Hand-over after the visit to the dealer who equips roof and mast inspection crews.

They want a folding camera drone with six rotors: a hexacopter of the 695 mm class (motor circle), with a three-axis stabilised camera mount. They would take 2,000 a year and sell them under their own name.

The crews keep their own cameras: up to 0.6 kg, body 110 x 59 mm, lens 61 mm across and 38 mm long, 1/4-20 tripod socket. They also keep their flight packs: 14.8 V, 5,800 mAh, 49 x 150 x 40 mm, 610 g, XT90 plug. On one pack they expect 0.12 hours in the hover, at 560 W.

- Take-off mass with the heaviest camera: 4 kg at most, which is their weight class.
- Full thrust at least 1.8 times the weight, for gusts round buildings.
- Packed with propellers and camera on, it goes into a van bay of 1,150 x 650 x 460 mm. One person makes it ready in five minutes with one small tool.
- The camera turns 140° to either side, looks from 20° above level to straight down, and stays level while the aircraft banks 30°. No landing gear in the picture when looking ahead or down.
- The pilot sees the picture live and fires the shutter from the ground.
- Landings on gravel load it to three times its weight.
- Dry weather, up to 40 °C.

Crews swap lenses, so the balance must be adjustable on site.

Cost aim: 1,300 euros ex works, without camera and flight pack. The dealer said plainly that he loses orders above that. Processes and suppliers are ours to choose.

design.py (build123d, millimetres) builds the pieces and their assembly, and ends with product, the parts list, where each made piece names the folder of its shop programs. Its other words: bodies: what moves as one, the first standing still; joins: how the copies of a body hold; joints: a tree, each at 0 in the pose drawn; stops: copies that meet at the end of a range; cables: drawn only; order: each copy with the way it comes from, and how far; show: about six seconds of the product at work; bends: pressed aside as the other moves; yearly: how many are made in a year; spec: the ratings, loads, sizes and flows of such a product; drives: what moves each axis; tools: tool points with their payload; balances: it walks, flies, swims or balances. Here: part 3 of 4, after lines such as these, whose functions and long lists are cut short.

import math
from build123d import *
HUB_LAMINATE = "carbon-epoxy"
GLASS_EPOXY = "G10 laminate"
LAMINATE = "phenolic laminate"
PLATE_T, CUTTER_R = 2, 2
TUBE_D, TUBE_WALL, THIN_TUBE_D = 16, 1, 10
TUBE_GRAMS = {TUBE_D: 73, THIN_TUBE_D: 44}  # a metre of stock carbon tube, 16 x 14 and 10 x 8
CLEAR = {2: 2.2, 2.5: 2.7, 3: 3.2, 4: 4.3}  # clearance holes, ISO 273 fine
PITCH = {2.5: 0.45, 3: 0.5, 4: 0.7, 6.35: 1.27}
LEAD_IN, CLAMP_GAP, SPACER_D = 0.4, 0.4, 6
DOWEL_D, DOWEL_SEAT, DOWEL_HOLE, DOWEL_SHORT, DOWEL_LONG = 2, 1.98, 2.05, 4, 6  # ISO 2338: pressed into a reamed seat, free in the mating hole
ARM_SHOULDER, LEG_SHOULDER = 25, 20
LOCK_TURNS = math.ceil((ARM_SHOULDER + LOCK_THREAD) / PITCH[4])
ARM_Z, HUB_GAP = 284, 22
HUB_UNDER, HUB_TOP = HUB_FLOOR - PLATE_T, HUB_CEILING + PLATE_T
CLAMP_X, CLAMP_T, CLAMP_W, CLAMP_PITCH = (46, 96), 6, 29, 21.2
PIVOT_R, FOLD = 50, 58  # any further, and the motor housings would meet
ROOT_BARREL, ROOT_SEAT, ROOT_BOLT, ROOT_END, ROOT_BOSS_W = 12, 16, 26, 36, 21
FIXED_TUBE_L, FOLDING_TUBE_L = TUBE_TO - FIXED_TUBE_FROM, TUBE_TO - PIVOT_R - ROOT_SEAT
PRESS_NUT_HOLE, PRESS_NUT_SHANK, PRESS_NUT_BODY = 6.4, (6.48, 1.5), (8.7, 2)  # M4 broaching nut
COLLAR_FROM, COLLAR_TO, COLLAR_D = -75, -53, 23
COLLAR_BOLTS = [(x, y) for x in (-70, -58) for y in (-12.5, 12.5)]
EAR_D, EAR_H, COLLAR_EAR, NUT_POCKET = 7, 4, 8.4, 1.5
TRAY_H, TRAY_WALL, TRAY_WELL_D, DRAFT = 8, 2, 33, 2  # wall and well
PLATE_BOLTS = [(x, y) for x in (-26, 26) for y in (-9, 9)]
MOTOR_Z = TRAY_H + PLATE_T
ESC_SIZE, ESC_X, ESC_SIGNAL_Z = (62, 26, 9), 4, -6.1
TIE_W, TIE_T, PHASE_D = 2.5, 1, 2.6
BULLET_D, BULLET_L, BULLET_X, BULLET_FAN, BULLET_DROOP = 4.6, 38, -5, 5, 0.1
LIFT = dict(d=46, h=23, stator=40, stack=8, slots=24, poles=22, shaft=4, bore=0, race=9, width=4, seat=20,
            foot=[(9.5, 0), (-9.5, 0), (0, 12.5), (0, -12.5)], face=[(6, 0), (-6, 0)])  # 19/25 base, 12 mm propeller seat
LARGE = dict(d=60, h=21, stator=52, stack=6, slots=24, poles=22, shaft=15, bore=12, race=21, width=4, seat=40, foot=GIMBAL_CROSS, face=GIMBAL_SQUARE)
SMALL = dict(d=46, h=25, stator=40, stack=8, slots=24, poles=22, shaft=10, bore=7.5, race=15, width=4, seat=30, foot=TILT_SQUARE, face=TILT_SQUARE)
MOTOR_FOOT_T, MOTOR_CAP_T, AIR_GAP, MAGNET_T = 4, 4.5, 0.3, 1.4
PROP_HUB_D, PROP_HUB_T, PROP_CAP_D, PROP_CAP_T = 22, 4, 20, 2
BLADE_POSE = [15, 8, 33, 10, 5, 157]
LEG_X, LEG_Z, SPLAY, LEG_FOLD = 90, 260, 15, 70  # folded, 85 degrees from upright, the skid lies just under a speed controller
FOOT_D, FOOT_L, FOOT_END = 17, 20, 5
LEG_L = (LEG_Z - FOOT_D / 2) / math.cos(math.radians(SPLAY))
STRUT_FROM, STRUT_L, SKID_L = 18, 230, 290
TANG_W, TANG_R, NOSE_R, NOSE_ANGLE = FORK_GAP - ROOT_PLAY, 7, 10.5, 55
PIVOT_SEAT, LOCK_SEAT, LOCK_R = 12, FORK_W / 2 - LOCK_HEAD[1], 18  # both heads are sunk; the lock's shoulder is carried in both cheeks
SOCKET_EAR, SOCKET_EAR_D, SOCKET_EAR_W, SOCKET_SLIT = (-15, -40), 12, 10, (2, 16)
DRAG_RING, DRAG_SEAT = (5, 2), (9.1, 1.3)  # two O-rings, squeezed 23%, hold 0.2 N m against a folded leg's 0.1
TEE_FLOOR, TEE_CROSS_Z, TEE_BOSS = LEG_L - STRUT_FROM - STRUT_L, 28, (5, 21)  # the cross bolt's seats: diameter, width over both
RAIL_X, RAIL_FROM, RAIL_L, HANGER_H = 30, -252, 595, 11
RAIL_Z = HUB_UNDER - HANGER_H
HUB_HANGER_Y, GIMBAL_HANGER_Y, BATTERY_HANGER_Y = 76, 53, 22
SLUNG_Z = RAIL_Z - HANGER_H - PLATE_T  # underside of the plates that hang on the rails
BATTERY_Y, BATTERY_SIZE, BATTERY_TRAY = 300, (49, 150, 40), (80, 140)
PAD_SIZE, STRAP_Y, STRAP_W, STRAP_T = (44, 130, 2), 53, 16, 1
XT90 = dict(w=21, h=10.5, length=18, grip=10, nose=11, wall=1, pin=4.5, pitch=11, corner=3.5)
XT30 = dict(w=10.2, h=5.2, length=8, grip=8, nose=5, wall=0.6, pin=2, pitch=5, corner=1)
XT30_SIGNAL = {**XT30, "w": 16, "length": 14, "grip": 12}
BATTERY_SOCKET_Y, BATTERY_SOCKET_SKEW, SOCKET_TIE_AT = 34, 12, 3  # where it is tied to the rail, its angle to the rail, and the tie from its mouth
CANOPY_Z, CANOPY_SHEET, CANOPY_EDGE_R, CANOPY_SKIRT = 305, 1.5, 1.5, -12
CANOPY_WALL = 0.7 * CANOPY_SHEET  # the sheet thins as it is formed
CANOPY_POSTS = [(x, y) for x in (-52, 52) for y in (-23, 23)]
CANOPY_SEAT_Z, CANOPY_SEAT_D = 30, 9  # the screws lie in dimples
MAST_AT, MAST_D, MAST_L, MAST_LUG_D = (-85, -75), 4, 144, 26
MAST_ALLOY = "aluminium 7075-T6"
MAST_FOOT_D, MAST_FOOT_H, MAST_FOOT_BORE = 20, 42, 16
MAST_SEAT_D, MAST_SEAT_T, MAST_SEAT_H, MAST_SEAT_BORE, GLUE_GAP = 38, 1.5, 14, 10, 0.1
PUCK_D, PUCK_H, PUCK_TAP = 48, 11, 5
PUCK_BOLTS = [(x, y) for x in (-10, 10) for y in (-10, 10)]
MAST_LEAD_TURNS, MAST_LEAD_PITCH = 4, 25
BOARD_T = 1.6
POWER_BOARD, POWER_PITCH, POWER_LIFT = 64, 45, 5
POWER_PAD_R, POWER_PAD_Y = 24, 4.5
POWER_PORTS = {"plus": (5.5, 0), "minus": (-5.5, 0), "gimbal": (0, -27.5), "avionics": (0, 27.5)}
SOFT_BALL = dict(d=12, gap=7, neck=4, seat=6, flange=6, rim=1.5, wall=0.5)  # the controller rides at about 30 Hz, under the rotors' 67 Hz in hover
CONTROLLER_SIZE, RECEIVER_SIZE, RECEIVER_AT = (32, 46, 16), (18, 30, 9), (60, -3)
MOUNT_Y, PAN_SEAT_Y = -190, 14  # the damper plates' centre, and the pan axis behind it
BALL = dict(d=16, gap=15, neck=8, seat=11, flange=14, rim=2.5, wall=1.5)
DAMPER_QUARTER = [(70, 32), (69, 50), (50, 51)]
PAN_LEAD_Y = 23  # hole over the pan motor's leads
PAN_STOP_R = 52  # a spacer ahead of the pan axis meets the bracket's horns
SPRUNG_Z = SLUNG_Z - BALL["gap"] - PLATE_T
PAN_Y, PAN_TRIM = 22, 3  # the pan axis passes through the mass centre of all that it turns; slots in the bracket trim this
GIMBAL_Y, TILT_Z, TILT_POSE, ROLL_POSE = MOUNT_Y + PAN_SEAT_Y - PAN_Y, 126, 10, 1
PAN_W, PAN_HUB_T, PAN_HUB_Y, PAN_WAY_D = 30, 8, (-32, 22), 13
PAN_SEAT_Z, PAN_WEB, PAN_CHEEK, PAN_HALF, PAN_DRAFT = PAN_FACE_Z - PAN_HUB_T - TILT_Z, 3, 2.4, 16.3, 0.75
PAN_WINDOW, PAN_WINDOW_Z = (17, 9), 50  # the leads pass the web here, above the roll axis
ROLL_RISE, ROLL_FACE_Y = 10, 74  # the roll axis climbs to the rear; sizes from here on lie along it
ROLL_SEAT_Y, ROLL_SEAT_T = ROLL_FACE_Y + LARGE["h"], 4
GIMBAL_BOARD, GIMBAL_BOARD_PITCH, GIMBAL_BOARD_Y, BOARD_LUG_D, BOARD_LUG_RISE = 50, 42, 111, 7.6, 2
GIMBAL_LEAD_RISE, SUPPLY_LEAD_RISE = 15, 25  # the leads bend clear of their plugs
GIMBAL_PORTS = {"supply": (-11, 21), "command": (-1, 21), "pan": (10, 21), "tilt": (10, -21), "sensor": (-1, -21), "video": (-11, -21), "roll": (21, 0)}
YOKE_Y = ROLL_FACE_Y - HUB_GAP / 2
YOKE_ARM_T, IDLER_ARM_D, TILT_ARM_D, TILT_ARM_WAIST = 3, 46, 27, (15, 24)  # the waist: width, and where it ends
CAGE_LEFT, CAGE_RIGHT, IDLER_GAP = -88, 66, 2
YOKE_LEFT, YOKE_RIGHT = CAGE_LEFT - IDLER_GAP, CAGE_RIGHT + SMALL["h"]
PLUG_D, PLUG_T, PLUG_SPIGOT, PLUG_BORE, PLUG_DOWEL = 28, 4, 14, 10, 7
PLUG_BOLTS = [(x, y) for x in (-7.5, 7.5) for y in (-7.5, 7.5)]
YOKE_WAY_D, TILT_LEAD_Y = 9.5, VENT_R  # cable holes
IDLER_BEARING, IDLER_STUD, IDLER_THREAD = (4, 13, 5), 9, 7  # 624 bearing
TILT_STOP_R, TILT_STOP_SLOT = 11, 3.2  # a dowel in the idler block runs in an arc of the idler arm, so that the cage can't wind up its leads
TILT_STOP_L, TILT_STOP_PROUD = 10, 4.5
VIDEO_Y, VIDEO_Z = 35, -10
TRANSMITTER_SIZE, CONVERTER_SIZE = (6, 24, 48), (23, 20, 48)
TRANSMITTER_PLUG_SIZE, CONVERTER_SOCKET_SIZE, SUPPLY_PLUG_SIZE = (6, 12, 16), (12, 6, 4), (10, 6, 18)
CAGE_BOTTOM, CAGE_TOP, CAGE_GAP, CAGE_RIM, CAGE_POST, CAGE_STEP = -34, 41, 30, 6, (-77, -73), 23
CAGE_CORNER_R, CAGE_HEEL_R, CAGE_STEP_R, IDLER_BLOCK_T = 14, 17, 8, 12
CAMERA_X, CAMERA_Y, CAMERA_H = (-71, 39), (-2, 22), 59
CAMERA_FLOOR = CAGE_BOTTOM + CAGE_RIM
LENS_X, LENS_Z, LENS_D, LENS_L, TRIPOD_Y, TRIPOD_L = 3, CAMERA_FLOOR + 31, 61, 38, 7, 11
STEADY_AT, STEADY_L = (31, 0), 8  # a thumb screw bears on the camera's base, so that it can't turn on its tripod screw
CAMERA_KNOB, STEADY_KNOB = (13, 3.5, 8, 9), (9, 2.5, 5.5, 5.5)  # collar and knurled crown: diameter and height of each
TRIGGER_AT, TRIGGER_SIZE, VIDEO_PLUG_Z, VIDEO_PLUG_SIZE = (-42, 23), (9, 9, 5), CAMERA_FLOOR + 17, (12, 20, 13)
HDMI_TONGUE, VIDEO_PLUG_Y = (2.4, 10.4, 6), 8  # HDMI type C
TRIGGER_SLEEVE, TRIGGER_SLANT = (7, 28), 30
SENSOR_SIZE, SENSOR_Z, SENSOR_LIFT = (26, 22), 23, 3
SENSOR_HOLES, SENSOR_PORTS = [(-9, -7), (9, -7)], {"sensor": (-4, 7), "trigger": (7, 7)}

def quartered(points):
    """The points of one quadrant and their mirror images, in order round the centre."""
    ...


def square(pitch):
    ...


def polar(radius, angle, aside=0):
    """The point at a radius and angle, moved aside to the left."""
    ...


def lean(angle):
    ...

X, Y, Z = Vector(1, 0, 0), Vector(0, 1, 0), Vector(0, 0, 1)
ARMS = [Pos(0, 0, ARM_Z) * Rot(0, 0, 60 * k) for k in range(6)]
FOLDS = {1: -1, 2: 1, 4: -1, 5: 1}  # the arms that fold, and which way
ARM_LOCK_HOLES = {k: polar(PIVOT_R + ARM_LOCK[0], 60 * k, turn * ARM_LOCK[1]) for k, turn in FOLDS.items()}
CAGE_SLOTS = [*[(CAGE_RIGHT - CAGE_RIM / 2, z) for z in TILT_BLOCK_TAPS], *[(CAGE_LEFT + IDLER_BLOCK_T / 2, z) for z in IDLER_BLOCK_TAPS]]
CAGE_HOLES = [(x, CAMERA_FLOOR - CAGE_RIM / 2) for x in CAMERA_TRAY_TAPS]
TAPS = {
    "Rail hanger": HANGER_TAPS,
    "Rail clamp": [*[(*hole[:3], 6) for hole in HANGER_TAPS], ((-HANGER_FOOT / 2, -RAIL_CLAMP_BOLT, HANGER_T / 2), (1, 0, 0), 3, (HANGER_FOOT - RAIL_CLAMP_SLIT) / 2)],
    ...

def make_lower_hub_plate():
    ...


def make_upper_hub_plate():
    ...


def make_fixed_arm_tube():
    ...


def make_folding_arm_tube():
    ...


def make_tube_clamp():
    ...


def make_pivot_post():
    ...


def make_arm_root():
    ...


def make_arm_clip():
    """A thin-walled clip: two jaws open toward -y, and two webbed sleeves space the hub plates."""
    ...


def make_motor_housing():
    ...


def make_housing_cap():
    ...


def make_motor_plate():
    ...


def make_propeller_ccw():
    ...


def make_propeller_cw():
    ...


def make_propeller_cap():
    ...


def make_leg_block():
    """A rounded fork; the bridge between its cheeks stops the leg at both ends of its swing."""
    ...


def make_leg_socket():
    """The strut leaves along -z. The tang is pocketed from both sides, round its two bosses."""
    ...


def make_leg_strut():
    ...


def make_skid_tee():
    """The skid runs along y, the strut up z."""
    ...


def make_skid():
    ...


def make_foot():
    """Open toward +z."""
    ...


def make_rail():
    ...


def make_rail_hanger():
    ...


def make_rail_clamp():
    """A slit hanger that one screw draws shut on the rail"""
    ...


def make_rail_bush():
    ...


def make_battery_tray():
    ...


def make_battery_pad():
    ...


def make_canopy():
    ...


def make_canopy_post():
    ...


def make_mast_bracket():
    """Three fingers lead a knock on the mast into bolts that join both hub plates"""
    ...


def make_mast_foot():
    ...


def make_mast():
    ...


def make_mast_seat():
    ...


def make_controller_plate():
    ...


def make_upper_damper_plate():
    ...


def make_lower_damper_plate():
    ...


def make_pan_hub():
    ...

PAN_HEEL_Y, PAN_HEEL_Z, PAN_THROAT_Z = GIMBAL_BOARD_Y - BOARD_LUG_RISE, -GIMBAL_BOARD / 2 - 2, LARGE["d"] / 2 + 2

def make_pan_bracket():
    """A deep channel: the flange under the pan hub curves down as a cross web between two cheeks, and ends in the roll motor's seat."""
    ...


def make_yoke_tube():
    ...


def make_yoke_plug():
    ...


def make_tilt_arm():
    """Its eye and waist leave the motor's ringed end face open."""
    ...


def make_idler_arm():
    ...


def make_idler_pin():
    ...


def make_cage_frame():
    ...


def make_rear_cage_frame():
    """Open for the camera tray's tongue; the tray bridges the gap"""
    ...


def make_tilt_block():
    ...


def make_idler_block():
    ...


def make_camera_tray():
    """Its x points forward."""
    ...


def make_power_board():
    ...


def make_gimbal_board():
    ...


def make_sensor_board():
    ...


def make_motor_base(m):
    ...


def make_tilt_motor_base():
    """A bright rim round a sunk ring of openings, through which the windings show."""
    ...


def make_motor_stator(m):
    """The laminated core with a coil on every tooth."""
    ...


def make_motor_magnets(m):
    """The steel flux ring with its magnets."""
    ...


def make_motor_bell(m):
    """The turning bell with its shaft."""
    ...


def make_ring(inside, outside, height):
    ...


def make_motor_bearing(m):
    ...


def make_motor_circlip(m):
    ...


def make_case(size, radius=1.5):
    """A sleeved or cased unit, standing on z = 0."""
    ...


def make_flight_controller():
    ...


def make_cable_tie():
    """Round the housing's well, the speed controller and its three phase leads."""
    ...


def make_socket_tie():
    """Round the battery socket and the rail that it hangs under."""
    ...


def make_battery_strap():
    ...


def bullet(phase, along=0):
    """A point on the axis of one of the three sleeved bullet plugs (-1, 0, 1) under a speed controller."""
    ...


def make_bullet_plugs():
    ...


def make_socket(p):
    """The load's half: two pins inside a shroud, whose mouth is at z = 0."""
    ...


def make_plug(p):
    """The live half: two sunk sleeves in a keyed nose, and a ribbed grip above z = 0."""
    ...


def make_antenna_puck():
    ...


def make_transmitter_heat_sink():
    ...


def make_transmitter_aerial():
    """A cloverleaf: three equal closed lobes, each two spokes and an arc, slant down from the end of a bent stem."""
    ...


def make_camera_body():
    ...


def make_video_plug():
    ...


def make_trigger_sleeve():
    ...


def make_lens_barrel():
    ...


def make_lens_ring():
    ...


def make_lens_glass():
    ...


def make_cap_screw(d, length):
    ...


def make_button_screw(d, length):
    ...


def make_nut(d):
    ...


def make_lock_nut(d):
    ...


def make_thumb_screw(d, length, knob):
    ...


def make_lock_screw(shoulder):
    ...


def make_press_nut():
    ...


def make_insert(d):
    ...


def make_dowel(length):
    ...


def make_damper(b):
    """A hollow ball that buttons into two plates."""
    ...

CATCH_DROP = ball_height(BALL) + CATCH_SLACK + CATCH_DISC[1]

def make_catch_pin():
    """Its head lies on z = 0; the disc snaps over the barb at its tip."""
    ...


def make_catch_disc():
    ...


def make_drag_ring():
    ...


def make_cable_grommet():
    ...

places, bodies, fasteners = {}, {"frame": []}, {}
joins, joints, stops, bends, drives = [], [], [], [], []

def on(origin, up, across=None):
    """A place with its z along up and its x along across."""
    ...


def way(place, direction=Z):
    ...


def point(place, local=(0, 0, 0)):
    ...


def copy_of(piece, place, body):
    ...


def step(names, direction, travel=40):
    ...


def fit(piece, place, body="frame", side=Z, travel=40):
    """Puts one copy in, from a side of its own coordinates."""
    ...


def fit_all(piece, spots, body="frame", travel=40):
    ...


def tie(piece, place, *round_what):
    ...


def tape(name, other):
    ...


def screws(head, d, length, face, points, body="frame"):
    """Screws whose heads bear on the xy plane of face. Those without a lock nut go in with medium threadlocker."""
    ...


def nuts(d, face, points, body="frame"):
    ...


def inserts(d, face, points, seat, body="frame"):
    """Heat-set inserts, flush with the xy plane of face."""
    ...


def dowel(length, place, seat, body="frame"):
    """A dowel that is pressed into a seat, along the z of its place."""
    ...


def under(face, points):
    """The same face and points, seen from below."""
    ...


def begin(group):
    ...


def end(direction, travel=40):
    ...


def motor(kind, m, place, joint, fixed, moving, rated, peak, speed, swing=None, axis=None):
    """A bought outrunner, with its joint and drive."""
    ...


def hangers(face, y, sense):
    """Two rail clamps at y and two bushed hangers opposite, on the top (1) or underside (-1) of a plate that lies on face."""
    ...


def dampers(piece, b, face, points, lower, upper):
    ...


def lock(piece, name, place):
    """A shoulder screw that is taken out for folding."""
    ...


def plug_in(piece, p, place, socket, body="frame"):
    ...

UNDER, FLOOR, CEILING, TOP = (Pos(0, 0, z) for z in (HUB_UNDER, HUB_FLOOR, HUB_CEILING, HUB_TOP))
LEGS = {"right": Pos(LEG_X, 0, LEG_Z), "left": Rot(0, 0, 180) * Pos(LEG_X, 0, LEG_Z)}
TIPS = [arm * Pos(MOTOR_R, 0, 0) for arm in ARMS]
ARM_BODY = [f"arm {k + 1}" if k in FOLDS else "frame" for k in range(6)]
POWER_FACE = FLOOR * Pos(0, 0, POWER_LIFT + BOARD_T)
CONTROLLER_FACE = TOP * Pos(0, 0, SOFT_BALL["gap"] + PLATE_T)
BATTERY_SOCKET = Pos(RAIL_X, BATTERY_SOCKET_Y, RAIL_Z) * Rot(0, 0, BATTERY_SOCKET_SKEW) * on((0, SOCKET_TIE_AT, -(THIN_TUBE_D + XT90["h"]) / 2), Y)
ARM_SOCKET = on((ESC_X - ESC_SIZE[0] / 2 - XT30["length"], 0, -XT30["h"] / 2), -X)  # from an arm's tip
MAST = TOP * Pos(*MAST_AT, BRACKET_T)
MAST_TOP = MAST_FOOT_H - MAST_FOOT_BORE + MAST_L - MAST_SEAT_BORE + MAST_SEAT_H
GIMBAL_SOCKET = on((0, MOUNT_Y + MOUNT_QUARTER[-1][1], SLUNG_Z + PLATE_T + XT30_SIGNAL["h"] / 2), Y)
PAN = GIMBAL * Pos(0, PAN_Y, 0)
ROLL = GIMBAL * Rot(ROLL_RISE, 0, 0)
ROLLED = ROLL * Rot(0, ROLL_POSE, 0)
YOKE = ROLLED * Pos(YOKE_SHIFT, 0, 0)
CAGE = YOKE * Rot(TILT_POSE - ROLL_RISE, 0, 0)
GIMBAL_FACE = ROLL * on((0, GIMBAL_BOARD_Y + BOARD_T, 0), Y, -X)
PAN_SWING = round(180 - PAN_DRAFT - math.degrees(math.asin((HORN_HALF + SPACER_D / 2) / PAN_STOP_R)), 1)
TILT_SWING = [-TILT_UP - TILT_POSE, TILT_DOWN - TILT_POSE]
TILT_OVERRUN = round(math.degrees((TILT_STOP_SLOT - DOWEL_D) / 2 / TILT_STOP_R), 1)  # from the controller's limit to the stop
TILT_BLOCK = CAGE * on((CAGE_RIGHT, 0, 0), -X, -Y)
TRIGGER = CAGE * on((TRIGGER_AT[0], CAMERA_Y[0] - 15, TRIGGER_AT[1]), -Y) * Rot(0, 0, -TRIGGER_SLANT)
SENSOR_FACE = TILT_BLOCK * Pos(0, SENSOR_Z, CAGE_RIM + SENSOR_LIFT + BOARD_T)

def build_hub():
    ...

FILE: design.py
def lock_arm(n, k):
    turn, name = FOLDS[k], f"arm {k + 1} lock"
    screw = lock("Arm lock screw", name, on((*ARM_LOCK_HOLES[k], HUB_TOP - PRESS_NUT_SHANK[1] - ARM_SHOULDER), -Z))
    in_line = {f"rotor {r + 1}": (-1) ** r * ((60 * r - BLADE_POSE[r] + 90) % 180 - 90) for r in (k, (k + turn) % 6)}
    joints.append({"name": f"fold {k + 1}", "type": "hinge", "on": "frame", "moves": ARM_BODY[k], "at": point(ARMS[k], (PIVOT_R, 0, 0)), "axis": [0, 0, turn], "range": [0, FOLD],
                   "after": {name: LOCK_TURNS * 360, **in_line}, "holds_by": [screw, f"Arm root-{n}"]})

def build_tip(k):
    tip, body = TIPS[k], ARM_BODY[k]
    begin(f"housing {k + 1}")
    housing = fit("Motor housing", tip, body)
    inserts(2.5, tip * Pos(0, 0, TRAY_H), PLATE_BOLTS, housing, body)
    end(Z)
    fit("Housing cap", tip * Rot(180, 0, 0), body)
    screws("Cap", 2.5, 12, tip * Pos(0, 0, EAR_H), COLLAR_BOLTS, body)
    nuts(2.5, *under(tip * Pos(0, 0, -EAR_H), COLLAR_BOLTS), body)
    begin(f"speed controller {k + 1}")  # plugged onto the arm's lead, whose slack then goes back into the tube
    controller, socket = copy_of("Speed controller", tip * Pos(ESC_X, 0, -ESC_SIZE[2]), body), copy_of("Arm socket", tip * ARM_SOCKET, body)
    step([controller, socket, copy_of("Bullet plugs", tip, body)], -Z)
    plug_in("Arm plug", XT30, tip * ARM_SOCKET, socket, body)
    end(way(tip, X), 90)
    tie("Cable tie", tip * Pos(0, 0, -ESC_SIZE[2]) * Rot(0, 0, 90), controller, housing)  # through the well, while that is still open
    begin(f"motor {k + 1}")
    fit("Motor plate", tip * Pos(0, 0, TRAY_H), body)
    motor("Lift motor", {**LIFT, "pose": BLADE_POSE[k] - 60 * k}, tip * Pos(0, 0, MOTOR_Z), f"rotor {k + 1}", body, f"propeller {k + 1}", 0.2, 0.3, 6500 * 6, axis=Z * (-1) ** k)
    screws("Button", 3, 6, *under(tip * Pos(0, 0, TRAY_H), LIFT["foot"]), body)
    end(Z)
    screws("Cap", 2.5, 6, tip * Pos(0, 0, MOTOR_Z), PLATE_BOLTS, body)


def build_propeller(k):
    seat, body = TIPS[k] * Pos(0, 0, MOTOR_Z + LIFT["h"]) * Rot(0, 0, BLADE_POSE[k] - 60 * k), f"propeller {k + 1}"
    fit("Propeller CW" if k % 2 else "Propeller CCW", seat, body)
    fit("Propeller cap", seat * Pos(0, 0, PROP_HUB_T), body)
    screws("Cap", 3, 10, seat * Pos(0, 0, PROP_HUB_T + PROP_CAP_T), LIFT["face"], body)


def build_leg(n, side):
    fork, body = LEGS[side], f"{side} leg"
    leg = fork * Rot(0, -SPLAY, 0)
    tee = leg * Pos(0, 0, -LEG_L)
    begin(body)
    socket = fit("Leg socket", leg, body)
    for s in (-1, 1):
        fit("Drag ring", leg * on((0, s * ((TANG_W + DRAG_RING[1]) / 2 - DRAG_SEAT[1]), 0), Y * s), body, travel=5)
    strut = fit("Leg strut", leg * Pos(0, 0, -STRUT_FROM - STRUT_L), body, -Z)
    screws("Cap", 3, 16, leg * on((0, -SOCKET_EAR_W / 2, 0), -Y), [SOCKET_EAR], body)
    nuts(3, *under(leg * on((0, SOCKET_EAR_W / 2, 0), -Y), [SOCKET_EAR]), body)
    sleeve = fit("Skid tee", tee, body, -Z)
    screws("Cap", 2, 25, tee * on((TEE_BOSS[1] / 2, 0, TEE_CROSS_Z), X), [(0, 0)], body)
    nuts(2, tee * on((-TEE_BOSS[1] / 2, 0, TEE_CROSS_Z), -X), [(0, 0)], body)
    skid = fit("Skid", tee * on((0, -SKID_L / 2, 0), Y), body, travel=SKID_L)
    feet = [fit("Foot", tee * on((0, s * (SKID_L / 2 + FOOT_END), 0), Y * -s), body, -Z) for s in (-1, 1)]
    end(-Z)
    joins.extend([[socket, strut, "clamp"], [strut, sleeve, "glue"], [skid, sleeve, "glue"], *[[foot, skid, "press"] for foot in feet]])  # toughened epoxy, cured in a jig that centres the skid
    screws("Cap", 4, 30, fork * on((0, -PIVOT_SEAT, 0), -Y), [(0, 0)])
    nuts(4, fork * on((0, PIVOT_SEAT, 0), Y, Z), [(0, 0)])
    screw = lock("Leg lock screw", f"{side} lock", fork * on((-LOCK_R, LOCK_SEAT, 0), Y))
    joints.append({"name": f"{side} leg fold", "type": "hinge", "on": "frame", "moves": body, "at": point(fork), "axis": way(fork, -Y), "range": [0, LEG_FOLD],
                   "after": {f"{side} lock": LOCK_TURNS * 360}, "holds_by": [screw, socket], "lifted": True})  # folded, the drag rings hold it
    stops.extend({"joint": f"{side} leg fold", "at": at, "between": [socket, f"Leg block-{n}"]} for at in (0, LEG_FOLD))


def build_cage():
    begin("cage")
    arm = YOKE * on((YOKE_RIGHT, 0, 0), X)
    plate = fit("Tilt arm", arm, "roll")
    motor("Tilt motor", {**SMALL, "pose": ROLL_RISE - TILT_POSE}, YOKE * on((YOKE_RIGHT, 0, 0), -X), "tilt", "roll", "tilt", 0.15, 0.25, 120, TILT_SWING, way(YOKE, X))
    screws("Button", 3, 6, arm * Pos(0, 0, YOKE_ARM_T), SMALL["foot"], "roll")
    joins.append([fit("Tilt block", TILT_BLOCK, "tilt"), fit("Cable grommet", TILT_BLOCK, "tilt"), "press"])
    screws("Button", 3, 10, TILT_BLOCK * Pos(0, 0, CAGE_RIM), SMALL["face"], "tilt")
    fit_all("Spacer 3", [TILT_BLOCK * Pos(x, SENSOR_Z + y, CAGE_RIM) for x, y in SENSOR_HOLES], "tilt")
    fit("Sensor board", SENSOR_FACE * Pos(0, 0, -BOARD_T), "tilt")
    screws("Button", 2.5, 10, SENSOR_FACE, SENSOR_HOLES, "tilt")
    rear, front = (CAGE * on((0, y, 0), -Y) for y in (CAGE_GAP / 2 + PLATE_T, -CAGE_GAP / 2))
    fit("Rear cage frame", rear, "tilt", -Z)
    idler = CAGE * on((CAGE_LEFT + IDLER_BLOCK_T, 0, 0), -X, -Y)
    begin("idler block")
    block = fit("Idler block", idler, "tilt")
    stop = dowel(TILT_STOP_L, idler * on((TILT_STOP_R, 0, IDLER_BLOCK_T + TILT_STOP_PROUD), -Z), block, "tilt")
    end(way(idler, X))
    bearing = idler * Pos(0, 0, IDLER_BLOCK_T - IDLER_BEARING[2])
    outer, inner = copy_of("Idler bearing outer ring", bearing, "tilt"), copy_of("Idler bearing inner ring", bearing, "roll")
    step([outer, inner], way(idler), 10)
    joins.append([outer, block, "press"])
    fit("Camera tray", CAGE * on((0, 0, CAGE_BOTTOM), Z, -Y), "tilt", X)
    screws("Button", 2.5, 8, *under(rear, CAGE_SLOTS + CAGE_HOLES), "tilt")
    fit("Cage frame", front, "tilt")
    screws("Button", 2.5, 8, front * Pos(0, 0, PLATE_T), CAGE_SLOTS + CAGE_HOLES, "tilt")
    foot = YOKE * Pos(YOKE_RIGHT - CONVERTER_SIZE[0] / 2, VIDEO_Y, VIDEO_Z - CONVERTER_SIZE[2] / 2)
    converter = copy_of("Video converter", foot, "roll")
    step([converter, copy_of("Converter socket", foot * on((0, -CONVERTER_SIZE[1] / 2, 5), -Y), "roll")], way(YOKE, -Z), 50)
    tape(converter, plate)
    end(way(YOKE, X))
    screws("Button", 2.5, 6, arm * Pos(YOKE_Y, 0, YOKE_ARM_T), PLUG_BOLTS, "roll")
    arm = YOKE * on((YOKE_LEFT - YOKE_ARM_T, 0, 0), X)
    begin("idler arm")
    slotted = fit("Idler arm", arm, "roll")
    stops.extend({"joint": "tilt", "at": at + side * TILT_OVERRUN, "between": [stop, slotted]} for at, side in zip(TILT_SWING, (-1, 1)))
    fit("Idler pin", arm * Pos(0, 0, YOKE_ARM_T), "roll")
    nuts(4, *under(arm, [(0, 0)]), "roll")
    end(way(YOKE, -X))
    screws("Button", 2.5, 6, *under(arm * Pos(YOKE_Y, 0, 0), PLUG_BOLTS), "roll")
    foot = YOKE * Pos(YOKE_RIGHT + YOKE_ARM_T + TRANSMITTER_SIZE[0] / 2, VIDEO_Y, VIDEO_Z - TRANSMITTER_SIZE[2] / 2)
    transmitter = [copy_of("Video transmitter", foot, "roll"), copy_of("Transmitter aerial", foot, "roll"),
                   copy_of("Transmitter heat sink", foot * on((TRANSMITTER_SIZE[0] / 2, -7, 25), X), "roll"), copy_of("Transmitter plug", foot * Pos(0, 4, TRANSMITTER_SIZE[2]), "roll")]
    step(transmitter, way(YOKE, -Z), 70)
    tape(transmitter[0], plate)
    plug = fit("Video supply plug", YOKE * Pos(YOKE_RIGHT - 6, VIDEO_Y - 5, VIDEO_Z + CONVERTER_SIZE[2] / 2), "roll", travel=10)
    joins.append([plug, converter, "glue"])  # soldered to the converter's supply pins


def build_gimbal():
    begin("gimbal")
    sprung, slung = Pos(0, MOUNT_Y, SPRUNG_Z), Pos(0, MOUNT_Y, SLUNG_Z)
    plate, centre = fit("Lower damper plate", sprung), sprung * Pos(0, PAN_SEAT_Y, 0)
    stop = centre * Pos(0, -PAN_STOP_R, -POWER_LIFT)
    post = fit("Spacer 5", stop, side=-Z)
    screws("Button", 3, 14, *under(stop, [(0, 0)]))
    nuts(3, centre * Pos(0, 0, PLATE_T), [(0, -PAN_STOP_R)])
    motor("Gimbal motor", LARGE, centre * Rot(180, 0, 0), "pan", "frame", "pan", 0.25, 0.4, 120, [-PAN_SWING, PAN_SWING], Z)
    stops.extend({"joint": "pan", "at": at, "between": ["Pan bracket-1", post]} for at in (-PAN_SWING, PAN_SWING))
    screws("Button", 3, 6, centre * Pos(0, 0, PLATE_T), LARGE["foot"])
    hub = centre * Pos(0, 0, -LARGE["h"] - PAN_HUB_T)
    fit("Pan hub", hub, "pan", -Z)
    begin("pan bracket")
    board_seat = GIMBAL_FACE * Pos(0, 0, -BOARD_T)
    inserts(3, board_seat, square(GIMBAL_BOARD_PITCH), fit("Pan bracket", ROLL, "pan"), "pan")
    motor("Gimbal motor", {**LARGE, "pose": -45 - ROLL_POSE}, ROLL * on((0, ROLL_SEAT_Y, 0), -Y) * Rot(0, 0, 45), "roll", "pan", "roll", 0.25, 0.4, 120, [-35 - ROLL_POSE, 35 - ROLL_POSE], way(ROLL, Y))
    screws("Button", 3, 8, ROLL * on((0, ROLL_SEAT_Y + ROLL_SEAT_T, 0), Y), LARGE["face"], "pan")
    fit("Gimbal board", board_seat, "pan")
    screws("Button", 3, 6, GIMBAL_FACE, square(GIMBAL_BOARD_PITCH), "pan")
    end(-Z)
    screws("Button", 3, 14, *under(hub * Pos(0, 0, -PAN_WEB), LARGE["face"]), "pan")
    yoke = ROLLED * Pos(0, YOKE_Y, 0)
    seats = [(side * CLAMP_PITCH / 2 - CLAMP_T / 2, 0, 0) for side in (-1, 1)]
    for seat in seats:
        fit("Tube clamp", yoke * on(seat, X, -Z), "roll", -Y, 15)
    begin("yoke")
    cross = fit("Yoke tube", YOKE * on((YOKE_LEFT + PLUG_T, YOKE_Y, 0), X), "roll")
    for x, inward in ((YOKE_LEFT, X), (YOKE_RIGHT, -X)):
        place = YOKE * on((x, YOKE_Y, 0), inward)
        plug = fit("Yoke plug", place, "roll", -Z)
        joins.append([plug, cross, "glue"])
        dowel(DOWEL_SHORT, place * on((PLUG_BORE / 2 + DOWEL_SHORT, 0, PLUG_T + PLUG_DOWEL), -X), plug, "roll")
    end(way(ROLL, -Y))
    begin("keyed clamp")
    dowel(DOWEL_SHORT, yoke * on((-CLAMP_PITCH / 2, -HUB_GAP / 2, 0), Y), fit("Tube clamp", yoke * on(seats[0], X, Z), "roll"), "roll")
    end(way(ROLL, -Y), 15)
    fit("Tube clamp", yoke * on(seats[1], X, Z), "roll", Y, 15)
    screws("Button", 3, 25, yoke * on((0, -HUB_GAP / 2, 0), -Y), LARGE["face"], "roll")
    build_cage()
    dampers("Damper", BALL, sprung * Pos(0, 0, PLATE_T), quartered(DAMPER_QUARTER), plate, "Upper damper plate-1")
    begin("gimbal mount")
    mount = fit("Upper damper plate", slung)
    hangers(slung, GIMBAL_HANGER_Y, 1)
    socket = fit("Gimbal socket", GIMBAL_SOCKET, side=-Y)
    tape(socket, mount)
    end(Z)
    heads = [slung * Pos(x, y, PLATE_T + BALL["rim"]) for x, y in quartered(DAMPER_QUARTER[1:2])]
    for head, pin in zip(heads, fit_all("Catch pin", heads)):
        joins.append([fit("Catch disc", head * Pos(0, 0, -CATCH_DROP), side=-Z, travel=5), pin, "snap"])
    end(-Y, 140)
    plug_in("Gimbal plug", XT30_SIGNAL, GIMBAL_SOCKET, socket)


def build_camera():
    mount = CAGE * on((LENS_X, CAMERA_Y[0], LENS_Z), -Y)
    begin("camera")
    camera = copy_of("Camera body", CAGE, "tilt")
    step([camera, *[copy_of(piece, mount, "tilt") for piece in ("Lens barrel", "Lens ring", "Lens glass")]], Z)
    plug = fit("Video plug", CAGE * on((CAMERA_X[1], VIDEO_PLUG_Y, VIDEO_PLUG_Z), X), "tilt", travel=8)
    joins.append([plug, camera, "press"])  # held by the socket's springs
    end(way(CAGE, -Y), 60)
    fit("Camera screw", CAGE * on((LENS_X, TRIPOD_Y, CAGE_BOTTOM), -Z), "tilt", travel=15)
    fit("Steady screw", CAGE * on((*STEADY_AT, CAMERA_FLOOR - STEADY_L), -Z), "tilt", travel=12)
    trigger = [copy_of(piece, TRIGGER, "tilt") for piece in ("Shutter trigger", "Trigger sleeve")]
    step(trigger, way(TRIGGER))
    tape(trigger[0], camera)


def build_battery():
    face = Pos(0, BATTERY_Y, SLUNG_Z)
    begin("battery tray")
    tray = fit("Battery tray", face)
    hangers(face, -BATTERY_HANGER_Y, 1)
    joins.append([fit("Battery pad", face * Pos(0, 0, -PAD_SIZE[2]), side=-Z), tray, "glue"])
    end(Y, 120)
    seat = face * Pos(0, 0, -PAD_SIZE[2] - BATTERY_SIZE[2])
    battery = fit("Battery", seat, side=-Z)
    for side in (-1, 1):
        tie("Battery strap", seat * Pos(0, side * STRAP_Y, 0), battery, tray)
    socket = fit("Battery socket", BATTERY_SOCKET, side=Y)
    tie("Socket tie", Pos(RAIL_X, BATTERY_SOCKET_Y, RAIL_Z), socket, "Rail-1")
    plug_in("Battery plug", XT90, BATTERY_SOCKET, socket)


def build_top():
    chain = ["Mast foot-1", fit("Mast", MAST * Pos(0, 0, MAST_FOOT_H - MAST_FOOT_BORE)), fit("Mast seat", MAST * on((0, 0, MAST_TOP), -Z), side=-Z)]
    joins.extend([a, b, "glue"] for a, b in zip(chain[1:], chain))
    fit("Antenna puck", MAST * Pos(0, 0, MAST_TOP))
    screws("Button", 2.5, 6, *under(MAST * Pos(0, 0, MAST_TOP - MAST_SEAT_T), PUCK_BOLTS))
    tape(fit("Flight controller", CONTROLLER_FACE), "Controller plate-1")
    tape(fit("Receiver", TOP * Pos(*RECEIVER_AT)), "Upper hub plate-1")
    fit("Canopy", Pos(0, 0, CANOPY_Z), travel=60)
    screws("Button", 3, 6, Pos(0, 0, CANOPY_Z + CANOPY_SEAT_Z + CANOPY_WALL), CANOPY_POSTS)


build_hub()
for index, folding in enumerate(FOLDS, 1):
    lock_arm(index, folding)
for index in range(6):
    build_tip(index)
for index, leg_side in enumerate(LEGS, 1):
    build_leg(index, leg_side)
for rail_x in (RAIL_X, -RAIL_X):
    fit("Rail", on((rail_x, RAIL_FROM, RAIL_Z), Y), side=-Z, travel=370)
build_gimbal()
build_camera()
build_battery()
build_top()
for index in range(6):
    build_propeller(index)


# ---------------------------------------------------------------- Cables

RED, BLACK, BLUE, GREY = "#e0243c plastic", "black rubber", "#1450b0 plastic", "#77797c plastic"
WORLD = Location()
PHASES = (BLUE, RED, BLACK)
cables = []


def lead(d, finish, *stretches, bend=3.15):
    """A cable through corners, each rounded to so many diameters. A stretch is a body, a place and corners in that place's coordinates."""
    corners = [(body, Vector(point(place, p))) for body, place, *points in stretches for p in points]
    ways = [(b - a).normalized() for (_, a), (_, b) in zip(corners, corners[1:])]
    through = [(*corners[0], ways[0])]
    for (body, corner), before, after in zip(corners[1:], ways, ways[1:]):
        reach = bend * d * math.tan(math.radians(before.get_angle(after)) / 2)
        through += [(body, corner - before * reach, before), (body, corner + after * reach, after)]
    through.append((*corners[-1], ways[-1]))
    through = [a for a, b in zip(through, through[1:]) if (b[1] - a[1]).length > 0.1] + through[-1:]
    cables.append({"d": d, "finish": finish, "through": [[body, point(WORLD, p), way(WORLD, t)] for body, p, t in through]})


def three_cores(*stretches, d=1):
    """A gimbal motor's three leads, side by side along one way."""
    lead(d, BLACK, *stretches, bend=4.5)
    middle = [(body, Vector(p), Vector(t)) for body, p, t in cables.pop()["through"]]
    for k, finish in enumerate(PHASES):
        heading, through = middle[0][2], []
        aside = Plane((0, 0, 0), z_dir=heading).from_local_coords(polar(0.6 * d, 120 * k))
        for body, p, t in middle:
            if heading.get_angle(t) > 0.1:
                aside, heading = aside.rotate(Axis((0, 0, 0), heading.cross(t)), heading.get_angle(t)), t
            through.append([body, point(WORLD, p + aside), list(t)])
        cables.append({"d": d, "finish": finish, "through": through})


def port(face, spot, rise):
    """Two corners that leave a board's socket squarely."""
    return face, (*spot, 0), (*spot, rise)


def into(face, spot, rise):
    return face, (*spot, rise), (*spot, 0)


def controller_socket(x, end, height=8):
    """Two corners into the flight controller's front (-1) or rear (1) bay."""
    return CONTROLLER_FACE, (x, end * 35, height), (x, end * (CONTROLLER_SIZE[1] / 2 - 2), height)


def wire_arm(k):
    arm, tip, body = ARMS[k], TIPS[k], ARM_BODY[k]
    pad_z, inner, outer, middle = POWER_FACE.position.Z - ARM_Z, ESC_X - ESC_SIZE[0] / 2, ESC_X + ESC_SIZE[0] / 2, -ESC_SIZE[2] / 2
    mouth = PIVOT_R + ROOT_BARREL
    for side, finish in ((1, RED), (-1, BLACK)):
        y = side * POWER_PAD_Y
        lead(2.4, finish, ("frame", arm, (POWER_PAD_R, y, pad_z), (POWER_PAD_R, y, 3.3)), (body, arm, (mouth, y, 3.3)),
             (body, tip, (COLLAR_FROM, y, 3.3)), (body, *into(tip * ARM_SOCKET * Pos(0, 0, XT30["grip"]), (side * XT30["pitch"] / 2, 0), 8)))
    end, x = (1 if k < 3 else -1), -3 - 3 * (k % 3)
    lead(1.4, GREY, (body, tip, (inner, 0, ESC_SIGNAL_Z), (COLLAR_FROM, 0, ESC_SIGNAL_Z)), (body, arm, (mouth + 30, 4.2, -3.2), (mouth, 4.2, -3.2)),
         ("frame", arm, (38, 4.2, -3.2), (30, 0, 0), (20, 0, 6), (11, 0, 6), (11, 0, 16.5)),
         ("frame", CONTROLLER_FACE, (x, end * 35, -5.5)), ("frame", *controller_socket(x, end)))
    side = -1 if k < 2 else 1  # where the motor's leads climb round the neck
    for phase, finish in zip((-1, 0, 1), PHASES):
        start, loop = bullet(phase), outer + 8.3
        y, back = start.Y + 5, start.Y - 4
        lead(PHASE_D, finish, (body, tip, (outer, y, middle), (loop, y, middle), (loop, back, -18.5), (22, back, -18.5), (3, start.Y, start.Z), start))
        x, y, z = COLLAR_TO - 2 + 3.2 * phase * side, 2.8 * phase, MOTOR_Z + 3
        lead(PHASE_D, finish, (body, tip, bullet(phase, BULLET_L), bullet(phase, BULLET_X - x), (x, side * 22, -8), (x + 5, side * 17, z + 1),
                               (1.5 * phase * side - 37, y, z), (0.5 - LIFT["d"] / 2, y, z)))


def wire_hub():
    z, face = BATTERY_SOCKET.position.Z, on((0, BATTERY_Y - BATTERY_SIZE[1] / 2, SLUNG_Z - BATTERY_SIZE[2] / 2), -Y)
    for pole, side, finish, reach, turn in (("plus", -1, RED, 72, (-7, -60)), ("minus", 1, BLACK, 80, (-15, -67))):
        pin, pad = side * XT90["pitch"] / 2, POWER_PORTS[pole]
        lead(4.5, finish, ("frame", BATTERY_SOCKET, *[(pin, 0, -XT90["length"] - out) for out in (0, reach)]), ("frame", WORLD, (*turn, z), (*pad, z)), ("frame", POWER_FACE, (*pad, -BOARD_T)))
        lead(4.5, finish, ("frame", *port(BATTERY_SOCKET * Pos(0, 0, XT90["grip"]), (pin, 0), 12)), ("frame", WORLD, (RAIL_X + pin + 14, 95, z - 22)), ("frame", *into(face, (12 + pin, 0), 20)))
    lead(2.4, BLACK, ("frame", *port(POWER_FACE, POWER_PORTS["avionics"], 10), (7, 68, 10)), ("frame", CONTROLLER_FACE, (7, 68, 6)), ("frame", *controller_socket(7, 1, 6)))
    receiver, half = TOP * Pos(*RECEIVER_AT, 5), RECEIVER_SIZE[1] / 2
    lead(1.4, GREY, ("frame", receiver, (0, half, 0), (0, 38, 0)), ("frame", *controller_socket(11, 1)))
    lead(0.9, GREY, ("frame", receiver, (RECEIVER_SIZE[0] / 2, -10, 0), (48, -17, 0), (74, -17, -33), (81, -17, -70), (74, -17, -102)), bend=25)  # receiver whips
    lead(0.9, GREY, ("frame", receiver, (RECEIVER_SIZE[0] / 2, -12, 0), (46, -22, 0), (62, -22, -30), (67, -22, -68), (52, -22, -120)), bend=25)
    lead(3, BLACK, ("frame", receiver, (0, -half, 0), (0, -27, 0), (-40, -76, 0), (-71, -76, 0)),  # the telemetry aerial's lead, slack enough for the leg to fold
         ("frame", WORLD, (-11, -79, 238), (-14, -40, 232), (-12, -40, 203), (24, -25, 210), (52, -25, 216), (83, -25, 224)), ("right leg", WORLD, (98, -12.6, 227), (112, -12.6, 225)))
    d, turn_r, rise, top, turns = 2.6, MAST_D / 2 + 1.5, MAST_LEAD_PITCH / 360, MAST_TOP - 19, 360 * MAST_LEAD_TURNS
    lead(d, BLACK, ("frame", MAST, (1 - PUCK_D / 2, 0, MAST_TOP + 7), (-39, -1, MAST_TOP + 7), (-30, 10, MAST_TOP - 9), (-turn_r, 4, top + 4.5), (-turn_r, 0, top)))
    for angle in range(60, turns + 1, 60):  # wound down the mast
        cables[-1]["through"].append(["frame", point(MAST, (*polar(turn_r, 180 + angle), top - rise * angle)),
                                      way(WORLD, Vector(*polar(math.radians(turn_r), 270 + angle), -rise).normalized())])
    z = top - rise * turns
    lead(d, BLACK, ("frame", MAST, (-turn_r, 0, z), (-turn_r - 1, -5, z - 6), (3, -10, z - 16), (11, -1, 20), (12, 10, 2), (32, 22, 2)), ("frame", CONTROLLER_FACE, (-24, -39, 11)),
         ("frame", *controller_socket(4, -1, 11)))
    cables[-2]["through"] += cables[-1]["through"][1:]
    cables.pop()


def wire_gimbal():
    sprung, back = SPRUNG_Z - TILT_Z, GIMBAL_BOARD_Y + BOARD_T + GIMBAL_LEAD_RISE
    low = PAN_WINDOW_Z / math.cos(math.radians(ROLL_RISE)) + PAN_Y * lean(ROLL_RISE)

    def down_the_pan_shaft(x, y, height, socket, rise=GIMBAL_LEAD_RISE):
        spot = GIMBAL_PORTS[socket]
        return (("frame", PAN, (x, y, height)), ("pan", PAN, (x, y, low)), ("pan", GIMBAL_FACE, (spot[0], PAN_WINDOW_Z, rise)), ("pan", *into(GIMBAL_FACE, spot, rise)))

    def through_the_yoke(z, socket):
        x, drop, gap = -GIMBAL_PORTS[socket][0] - 9.5, PAN_HEEL_Z - 2, GIMBAL_BOARD_Y - 5
        return (("pan", *port(GIMBAL_FACE, GIMBAL_PORTS[socket], GIMBAL_LEAD_RISE)), ("pan", ROLL, (x, back, drop), (0.7 * x, gap, drop), (0, gap, z)), ("roll", ROLLED, (0, YOKE_Y, z)))

    window, level = -72, GIMBAL_SOCKET.position.Z
    plug, socket = GIMBAL_SOCKET * Pos(0, 0, XT30_SIGNAL["grip"]), GIMBAL_SOCKET * on((0, 0, -XT30_SIGNAL["length"]), -Z)
    lead(2.4, RED, ("frame", *port(POWER_FACE, POWER_PORTS["gimbal"], 10), (-2, window, 10)), ("frame", WORLD, (-2, window, level)), ("frame", plug, (-2, 0, 0)))
    lead(1.4, GREY, ("frame", CONTROLLER_FACE, (10, 2 - CONTROLLER_SIZE[1] / 2, 6), (8, window, 6)), ("frame", WORLD, (5, window, level)), ("frame", plug, (5, 0, 0)))
    lead(2.4, RED, ("frame", *port(socket, (-2, 0), 6)), *down_the_pan_shaft(-1.5, 1, level - TILT_Z, "supply", SUPPLY_LEAD_RISE))
    lead(1.4, GREY, ("frame", *port(socket, (5, 0), 6)), *down_the_pan_shaft(1.5, 1, level - TILT_Z, "command"))
    three_cores(("frame", PAN, (0, -PAN_LEAD_Y, sprung), (0, -PAN_LEAD_Y, sprung + 12)), *down_the_pan_shaft(0, -2, sprung + 12, "pan"))
    foot = ROLL_SEAT_Y - 3
    three_cores(("pan", ROLL, (-LARGE["d"] / 2, foot, 0), (-38, foot, 0), (-38, back, 0)), ("pan", *into(GIMBAL_FACE, GIMBAL_PORTS["roll"], GIMBAL_LEAD_RISE)))
    out, top = YOKE_RIGHT + 14, VIDEO_Z + CONVERTER_SIZE[2] / 2
    three_cores(*through_the_yoke(-2, "tilt"), ("roll", YOKE, (out, YOKE_Y, -2), (out, TILT_LEAD_Y, 0), (YOKE_RIGHT - MOTOR_FOOT_T - 2, TILT_LEAD_Y, 0)))
    lead(1.8, BLACK, *through_the_yoke(0, "sensor"), ("roll", YOKE, (out, YOKE_Y, 0), (out, VIDEO_Y, 8), (out, 1.6, 1)), ("tilt", CAGE, (46.5, 1.6, 1)),
         ("tilt", *into(SENSOR_FACE, SENSOR_PORTS["sensor"], 8)))
    over = top + SUPPLY_PLUG_SIZE[2] + 6  # any higher, and the leads would meet the damper plate at full roll
    lead(1.8, RED, *through_the_yoke(2, "video"),
         ("roll", YOKE, (out - 4, YOKE_Y, 2), (out - 4, YOKE_Y, 20), (YOKE_RIGHT - 6, YOKE_Y - 10, over), *[(YOKE_RIGHT - 6, VIDEO_Y - 5, z) for z in (over, over - 6)]))
    x = CAMERA_X[1] + 2.5  # the thin HDMI lead has plug-on ends, and twists in the tilt shaft
    lead(2.6, BLACK, ("tilt", CAGE, (x, 11, VIDEO_PLUG_Z + VIDEO_PLUG_SIZE[1] / 2), (x, 11, 26), (x, -9, 26), (x, -1.2, -1)),
         ("roll", YOKE, (out, -1.2, -1), (out, 3, top + 12), *[(YOKE_RIGHT - 19, VIDEO_Y - 6, z) for z in (top + 12, top)]))
    lead(1.4, BLACK, ("roll", YOKE, (80, VIDEO_Y + 6, top), (80, VIDEO_Y + 6, over - 3), (YOKE_RIGHT + 6, VIDEO_Y + 6, over - 3), (YOKE_RIGHT + 6, VIDEO_Y + 6, top + TRANSMITTER_PLUG_SIZE[2])))
    brow = CAGE_TOP - CAGE_RIM / 2
    lead(3, BLACK, ("tilt", TRIGGER, *[(-TRIGGER_SIZE[0] / 2 - TRIGGER_SLEEVE[1] - x, 0, TRIGGER_SLEEVE[0] / 2) for x in (0, 22)]),
         ("tilt", CAGE, (-90, -11, 21), (-85, 11, 24), (-76, 4, brow), (-40, -7, brow), (18, -7, brow)), ("tilt", *into(SENSOR_FACE, SENSOR_PORTS["trigger"], 16)))


for index in range(6):
    wire_arm(index)
wire_hub()
wire_gimbal()


# ---------------------------------------------------------------- The product

CARBON, NYLON, YELLOW, ANODISED, RUBBER = "#242326 plastic", "#1a1a1c plastic", "#f2c40f plastic", "black anodised", "black rubber"
ALUMINIUM, DIE_CAST, FILLED_NYLON = "aluminium 6061-T6", "aluminium A380", "PA6-GF30"


def female(taps):
    return [{"male": False, "d": d, "pitch": PITCH[d], "from": list(mouth), "to": list(Vector(mouth) + Vector(direction) * depth)} for mouth, direction, d, depth in taps]


def male(d, length, shoulder=0):
    return [{"male": True, "d": d, "pitch": PITCH[d], "from": [0, 0, -shoulder], "to": [0, 0, -shoulder - length]}]


def made(material, finish, *names, **more):
    return {name: {"folder": name.lower().replace(" ", "_"), "material": material, "finish": finish, **({"threads": female(TAPS[name])} if name in TAPS else {}), **more} for name in names}


def bought(unit, material, finish, grams, **more):
    return {"bought": unit, "material": material, "finish": finish, "grams": grams, **more}

def carbon_tube(diameter, length, supplied="cut to length"):
    """Stock tube; its clear coat and sealed cuts keep the fibres off the metal of clamps and bolts."""
    unit = f"roll-wrapped 3K carbon fibre tube {diameter} x {diameter - 2 * TUBE_WALL} x {length}, 70 GPa or more, clear-coated, {supplied}, cuts sealed"
    return bought(unit, "carbon-epoxy", CARBON, round(TUBE_GRAMS[diameter] * length / 1000, 1))


def motor_pieces(kind, m, unit, base_finish, bell_finish, grams):
    base, stator, magnets, bell, bearing = grams
    return {f"{kind} base": bought(unit, "aluminium", base_finish, base, threads=female([((x, y, 0), Z, 3, MOTOR_FOOT_T) for x, y in m["foot"]])),
            f"{kind} stator": bought(unit, "copper on silicon steel", "copper", stator),
            f"{kind} magnets": bought(unit, "neodymium on steel", "chrome", magnets),
            f"{kind} bell": bought(unit, "aluminium and steel", bell_finish, bell, threads=female([((x, y, m["h"]), -Z, 3, MOTOR_CAP_T) for x, y in m["face"]])),
            f"{kind} bearing": bought(unit, "bearing steel 100Cr6", "stainless steel", bearing),
            f"{kind} circlip": bought(unit, "spring steel", "blackened steel", m["shaft"] / 40)}


ESC = "brushless speed controller 40 A, 14.8 V, sleeved, with XT30 socket and 3.5 mm bullet plugs"
CAMERA = "mirrorless APS-C camera with 16-50 mm lens and its own battery"
SHUTTER = "infrared shutter trigger, 3.3 V"
CONVERTER = "HDMI to composite video converter, 7 to 24 V, 1.5 W"
TRANSMITTER = "video transmitter 1.3 GHz, 7 to 24 V, 2 W, with cloverleaf aerial"

if __name__ == "__main__":
    def copies(piece, shape):
        return [place * shape for place in places[piece]]

    assembly = Compound(children=[
        *copies("Lower hub plate", make_lower_hub_plate()),  # Lower hub plate
        *copies("Rail hanger", make_rail_hanger()),  # Rail hanger
        *copies("Rail bush", make_rail_bush()),  # Rail bush
        *copies("Leg block", make_leg_block()),  # Leg block
        *copies("Rail clamp", make_rail_clamp()),  # Rail clamp
        *copies("Battery socket", make_socket(XT90)),  # Battery socket
        *copies("Socket tie", make_socket_tie()),  # Socket tie
        *copies("Pivot post", make_pivot_post()),  # Pivot post
        *copies("Power board", make_power_board()),  # Power board
        *copies("Tube clamp", make_tube_clamp()),  # Tube clamp
        *copies("Fixed arm tube", make_fixed_arm_tube()),  # Fixed arm tube
        *copies("Arm root", make_arm_root()),  # Arm root
        *copies("Folding arm tube", make_folding_arm_tube()),  # Folding arm tube
        *copies("Arm clip", make_arm_clip()),  # Arm clip
        *copies("Upper hub plate", make_upper_hub_plate()),  # Upper hub plate
        *copies("Canopy post", make_canopy_post()),  # Canopy post
        *copies("Damper", make_damper(BALL)),  # Damper
        *copies("Controller damper", make_damper(SOFT_BALL)),  # Controller damper
        *copies("Catch pin", make_catch_pin()),  # Catch pin
        *copies("Catch disc", make_catch_disc()),  # Catch disc
        *copies("Controller plate", make_controller_plate()),  # Controller plate
        *copies("Mast bracket", make_mast_bracket()),  # Mast bracket
        *copies("Mast foot", make_mast_foot()),  # Mast foot
        *copies("Motor housing", make_motor_housing()),  # Motor housing
        *copies("Housing cap", make_housing_cap()),  # Housing cap
        *copies("Motor plate", make_motor_plate()),  # Motor plate
        *copies("Bullet plugs", make_bullet_plugs()),  # Bullet plugs
        *copies("Cable tie", make_cable_tie()),  # Cable tie
        *copies("Leg socket", make_leg_socket()),  # Leg socket
        *copies("Drag ring", make_drag_ring()),  # Drag ring
        *copies("Leg strut", make_leg_strut()),  # Leg strut
        *copies("Skid tee", make_skid_tee()),  # Skid tee
        *copies("Skid", make_skid()),  # Skid
        *copies("Foot", make_foot()),  # Foot
        *copies("Rail", make_rail()),  # Rail
        *copies("Lower damper plate", make_lower_damper_plate()),  # Lower damper plate
        *copies("Pan hub", make_pan_hub()),  # Pan hub
        *copies("Pan bracket", make_pan_bracket()),  # Pan bracket
        *copies("Gimbal board", make_gimbal_board()),  # Gimbal board
        *copies("Yoke tube", make_yoke_tube()),  # Yoke tube
        *copies("Yoke plug", make_yoke_plug()),  # Yoke plug
        *copies("Tilt arm", make_tilt_arm()),  # Tilt arm
        *copies("Tilt block", make_tilt_block()),  # Tilt block
        *copies("Cable grommet", make_cable_grommet()),  # Cable grommet
        *copies("Sensor board", make_sensor_board()),  # Sensor board
        *copies("Cage frame", make_cage_frame()),  # Cage frame
        *copies("Rear cage frame", make_rear_cage_frame()),  # Rear cage frame
        *copies("Idler block", make_idler_block()),  # Idler block
        *copies("Camera tray", make_camera_tray()),  # Camera tray
        *copies("Idler arm", make_idler_arm()),  # Idler arm
        *copies("Idler pin", make_idler_pin()),  # Idler pin
        *copies("Transmitter aerial", make_transmitter_aerial()),  # Transmitter aerial
        *copies("Transmitter heat sink", make_transmitter_heat_sink()),  # Transmitter heat sink
        *copies("Upper damper plate", make_upper_damper_plate()),  # Upper damper plate
        *copies("Camera body", make_camera_body()),  # Camera body
        *copies("Lens barrel", make_lens_barrel()),  # Lens barrel
        *copies("Lens ring", make_lens_ring()),  # Lens ring
        *copies("Lens glass", make_lens_glass()),  # Lens glass
        *copies("Video plug", make_video_plug()),  # Video plug
        *copies("Trigger sleeve", make_trigger_sleeve()),  # Trigger sleeve
        *copies("Battery tray", make_battery_tray()),  # Battery tray
        *copies("Battery pad", make_battery_pad()),  # Battery pad
        *copies("Battery strap", make_battery_strap()),  # Battery strap
        *copies("Battery plug", make_plug(XT90)),  # Battery plug
        *copies("Arm socket", make_socket(XT30)),  # Arm socket
        *copies("Arm plug", make_plug(XT30)),  # Arm plug
        *copies("Gimbal socket", make_socket(XT30_SIGNAL)),  # Gimbal socket
        *copies("Gimbal plug", make_plug(XT30_SIGNAL)),  # Gimbal plug
        *copies("Mast", make_mast()),  # Mast
        *copies("Mast seat", make_mast_seat()),  # Mast seat
        *copies("Antenna puck", make_antenna_puck()),  # Antenna puck
        *copies("Flight controller", make_flight_controller()),  # Flight controller
        *copies("Canopy", make_canopy()),  # Canopy
        *copies("Propeller CCW", make_propeller_ccw()),  # Propeller CCW
        *copies("Propeller cap", make_propeller_cap()),  # Propeller cap
        *copies("Propeller CW", make_propeller_cw()),  # Propeller CW
        *copies("Spacer 5", make_ring(CLEAR[3], SPACER_D, POWER_LIFT)),  # Spacer 5
        *copies("Lift motor base", make_motor_base(LIFT)),  # Lift motor base
        *copies("Lift motor bell", make_motor_bell(LIFT)),  # Lift motor bell
        *copies("Lift motor stator", make_motor_stator(LIFT)),  # Lift motor stator
        *copies("Lift motor magnets", make_motor_magnets(LIFT)),  # Lift motor magnets
        *copies("Lift motor circlip", make_motor_circlip(LIFT)),  # Lift motor circlip
        *copies("Lift motor bearing", make_motor_bearing(LIFT)),  # Lift motor bearing
        *copies("Speed controller", make_case(ESC_SIZE, 2.5)),  # Speed controller
        *copies("Leg lock screw", make_lock_screw(LEG_SHOULDER)),  # Leg lock screw
        *copies("Arm lock screw", make_lock_screw(ARM_SHOULDER)),  # Arm lock screw
        *copies("Press-in nut", make_press_nut()),  # Press-in nut
        *copies("Insert M2.5", make_insert(2.5)),  # Insert M2.5
        *copies("Insert M3", make_insert(3)),  # Insert M3
        *copies("Insert M4", make_insert(4)),  # Insert M4
        *copies("Gimbal motor base", make_motor_base(LARGE)),  # Gimbal motor base
        *copies("Gimbal motor bell", make_motor_bell(LARGE)),  # Gimbal motor bell
        *copies("Gimbal motor stator", make_motor_stator(LARGE)),  # Gimbal motor stator
        *copies("Gimbal motor magnets", make_motor_magnets(LARGE)),  # Gimbal motor magnets
        *copies("Gimbal motor circlip", make_motor_circlip(LARGE)),  # Gimbal motor circlip
        *copies("Gimbal motor bearing", make_motor_bearing(LARGE)),  # Gimbal motor bearing
        *copies("Tilt motor base", make_tilt_motor_base()),  # Tilt motor base
        *copies("Tilt motor bell", make_motor_bell(SMALL)),  # Tilt motor bell
        *copies("Tilt motor stator", make_motor_stator(SMALL)),  # Tilt motor stator
        *copies("Tilt motor magnets", make_motor_magnets(SMALL)),  # Tilt motor magnets
        *copies("Tilt motor circlip", make_motor_circlip(SMALL)),  # Tilt motor circlip
        *copies("Tilt motor bearing", make_motor_bearing(SMALL)),  # Tilt motor bearing
        *copies("Spacer 3", make_ring(CLEAR[2.5], 5, SENSOR_LIFT)),  # Spacer 3
        *copies("Idler bearing outer ring", make_ring(7.4, *IDLER_BEARING[1:])),  # Idler bearing outer ring
        *copies("Idler bearing inner ring", make_ring(IDLER_BEARING[0], 6.9, IDLER_BEARING[2])),  # Idler bearing inner ring
        *copies("Video converter", make_case(CONVERTER_SIZE)),  # Video converter
        *copies("Converter socket", make_case(CONVERTER_SOCKET_SIZE, 0.5)),  # Converter socket
        *copies("Video transmitter", make_case(TRANSMITTER_SIZE, 1)),  # Video transmitter
        *copies("Transmitter plug", make_case(TRANSMITTER_PLUG_SIZE, 0.8)),  # Transmitter plug
        *copies("Video supply plug", make_case(SUPPLY_PLUG_SIZE, 1)),  # Video supply plug
        *copies("Camera screw", make_thumb_screw(6.35, TRIPOD_L, CAMERA_KNOB)),  # Camera screw
        *copies("Steady screw", make_thumb_screw(4, STEADY_L, STEADY_KNOB)),  # Steady screw
        *copies("Shutter trigger", make_case(TRIGGER_SIZE, 1)),  # Shutter trigger
        *copies("Battery", make_case(BATTERY_SIZE, 3)),  # Battery
        *copies("Receiver", make_case(RECEIVER_SIZE)),  # Receiver
        *copies("Button screw M2.5x6", make_button_screw(2.5, 6)),  # Button screw M2.5x6
        *copies("Button screw M2.5x8", make_button_screw(2.5, 8)),  # Button screw M2.5x8
        *copies("Button screw M2.5x10", make_button_screw(2.5, 10)),  # Button screw M2.5x10
        *copies("Button screw M3x6", make_button_screw(3, 6)),  # Button screw M3x6
        *copies("Button screw M3x8", make_button_screw(3, 8)),  # Button screw M3x8
        *copies("Button screw M3x10", make_button_screw(3, 10)),  # Button screw M3x10
        *copies("Button screw M3x14", make_button_screw(3, 14)),  # Button screw M3x14
        *copies("Button screw M3x25", make_button_screw(3, 25)),  # Button screw M3x25
        *copies("Cap screw M2x25", make_cap_screw(2, 25)),  # Cap screw M2x25
        *copies("Cap screw M2.5x6", make_cap_screw(2.5, 6)),  # Cap screw M2.5x6
        *copies("Cap screw M2.5x12", make_cap_screw(2.5, 12)),  # Cap screw M2.5x12
        *copies("Cap screw M2.5x25", make_cap_screw(2.5, 25)),  # Cap screw M2.5x25
        *copies("Cap screw M3x10", make_cap_screw(3, 10)),  # Cap screw M3x10
        *copies("Cap screw M3x16", make_cap_screw(3, 16)),  # Cap screw M3x16
        *copies("Cap screw M3x30", make_cap_screw(3, 30)),  # Cap screw M3x30
        *copies("Cap screw M3x35", make_cap_screw(3, 35)),  # Cap screw M3x35
        *copies("Cap screw M4x30", make_cap_screw(4, 30)),  # Cap screw M4x30
        *copies("Lock nut M2", make_lock_nut(2)),  # Lock nut M2
        *copies("Lock nut M2.5", make_lock_nut(2.5)),  # Lock nut M2.5
        *copies("Lock nut M3", make_lock_nut(3)),  # Lock nut M3
        *copies("Lock nut M4", make_lock_nut(4)),  # Lock nut M4
        *copies("Nut M3", make_nut(3)),  # Nut M3
        *copies("Dowel 2x4", make_dowel(DOWEL_SHORT)),  # Dowel 2x4
        *copies("Dowel 2x6", make_dowel(DOWEL_LONG)),  # Dowel 2x6
        *copies("Dowel 2x10", make_dowel(TILT_STOP_L)),  # Dowel 2x10
    ])

product = {
    "name": "Hexacopter camera drone",
    "yearly": 2000,
    "pieces": {
        **made(HUB_LAMINATE, CARBON, "Lower hub plate", "Upper hub plate"),
        **made(GLASS_EPOXY, CARBON, "Tilt arm", "Idler arm", "Cage frame", "Rear cage frame", "Yoke tube"),
        **made(LAMINATE, CARBON, "Motor plate", "Propeller cap", "Controller plate", "Battery tray", "Upper damper plate", "Lower damper plate"),
        **made(MAST_ALLOY, ANODISED, "Mast"),
        **made(DIE_CAST, "#1c1b1d paint", "Tube clamp", "Rail hanger", "Rail clamp"),
        **made(ALUMINIUM, ANODISED, "Pivot post", "Canopy post", "Mast bracket", "Mast foot", "Mast seat", "Yoke plug", "Tilt block", "Idler block", "Camera tray"),
        **made(ALUMINIUM, "aluminium", "Pan hub"),
        **made("stainless steel 303", "stainless steel", "Idler pin", threads=[{"male": True, "d": 4, "pitch": PITCH[4], "from": [0, 0, IDLER_THREAD - IDLER_STUD], "to": [0, 0, -IDLER_STUD]}]),
        **made(FILLED_NYLON, NYLON, "Motor housing", "Housing cap", "Arm root", "Leg block", "Leg socket", "Skid tee", "Pan bracket"),
        **made("PA6", NYLON, "Arm clip", flexible=True),
        **made("ASA", "#2b2f3d plastic", "Canopy"),
        **made("rubber EPDM", RUBBER, "Battery pad"),
        **made("FR4", "black plastic", "Power board", "Gimbal board"),
        **made("FR4", "#1d3fb0 plastic", "Sensor board"),
        "Fixed arm tube": carbon_tube(TUBE_D, FIXED_TUBE_L, "cut and cross-drilled"),
        "Folding arm tube": carbon_tube(TUBE_D, FOLDING_TUBE_L, "cut and cross-drilled"),
        "Leg strut": carbon_tube(TUBE_D, STRUT_L, "cut and cross-drilled"),
        "Skid": carbon_tube(THIN_TUBE_D, SKID_L),
        "Rail": carbon_tube(THIN_TUBE_D, RAIL_L),
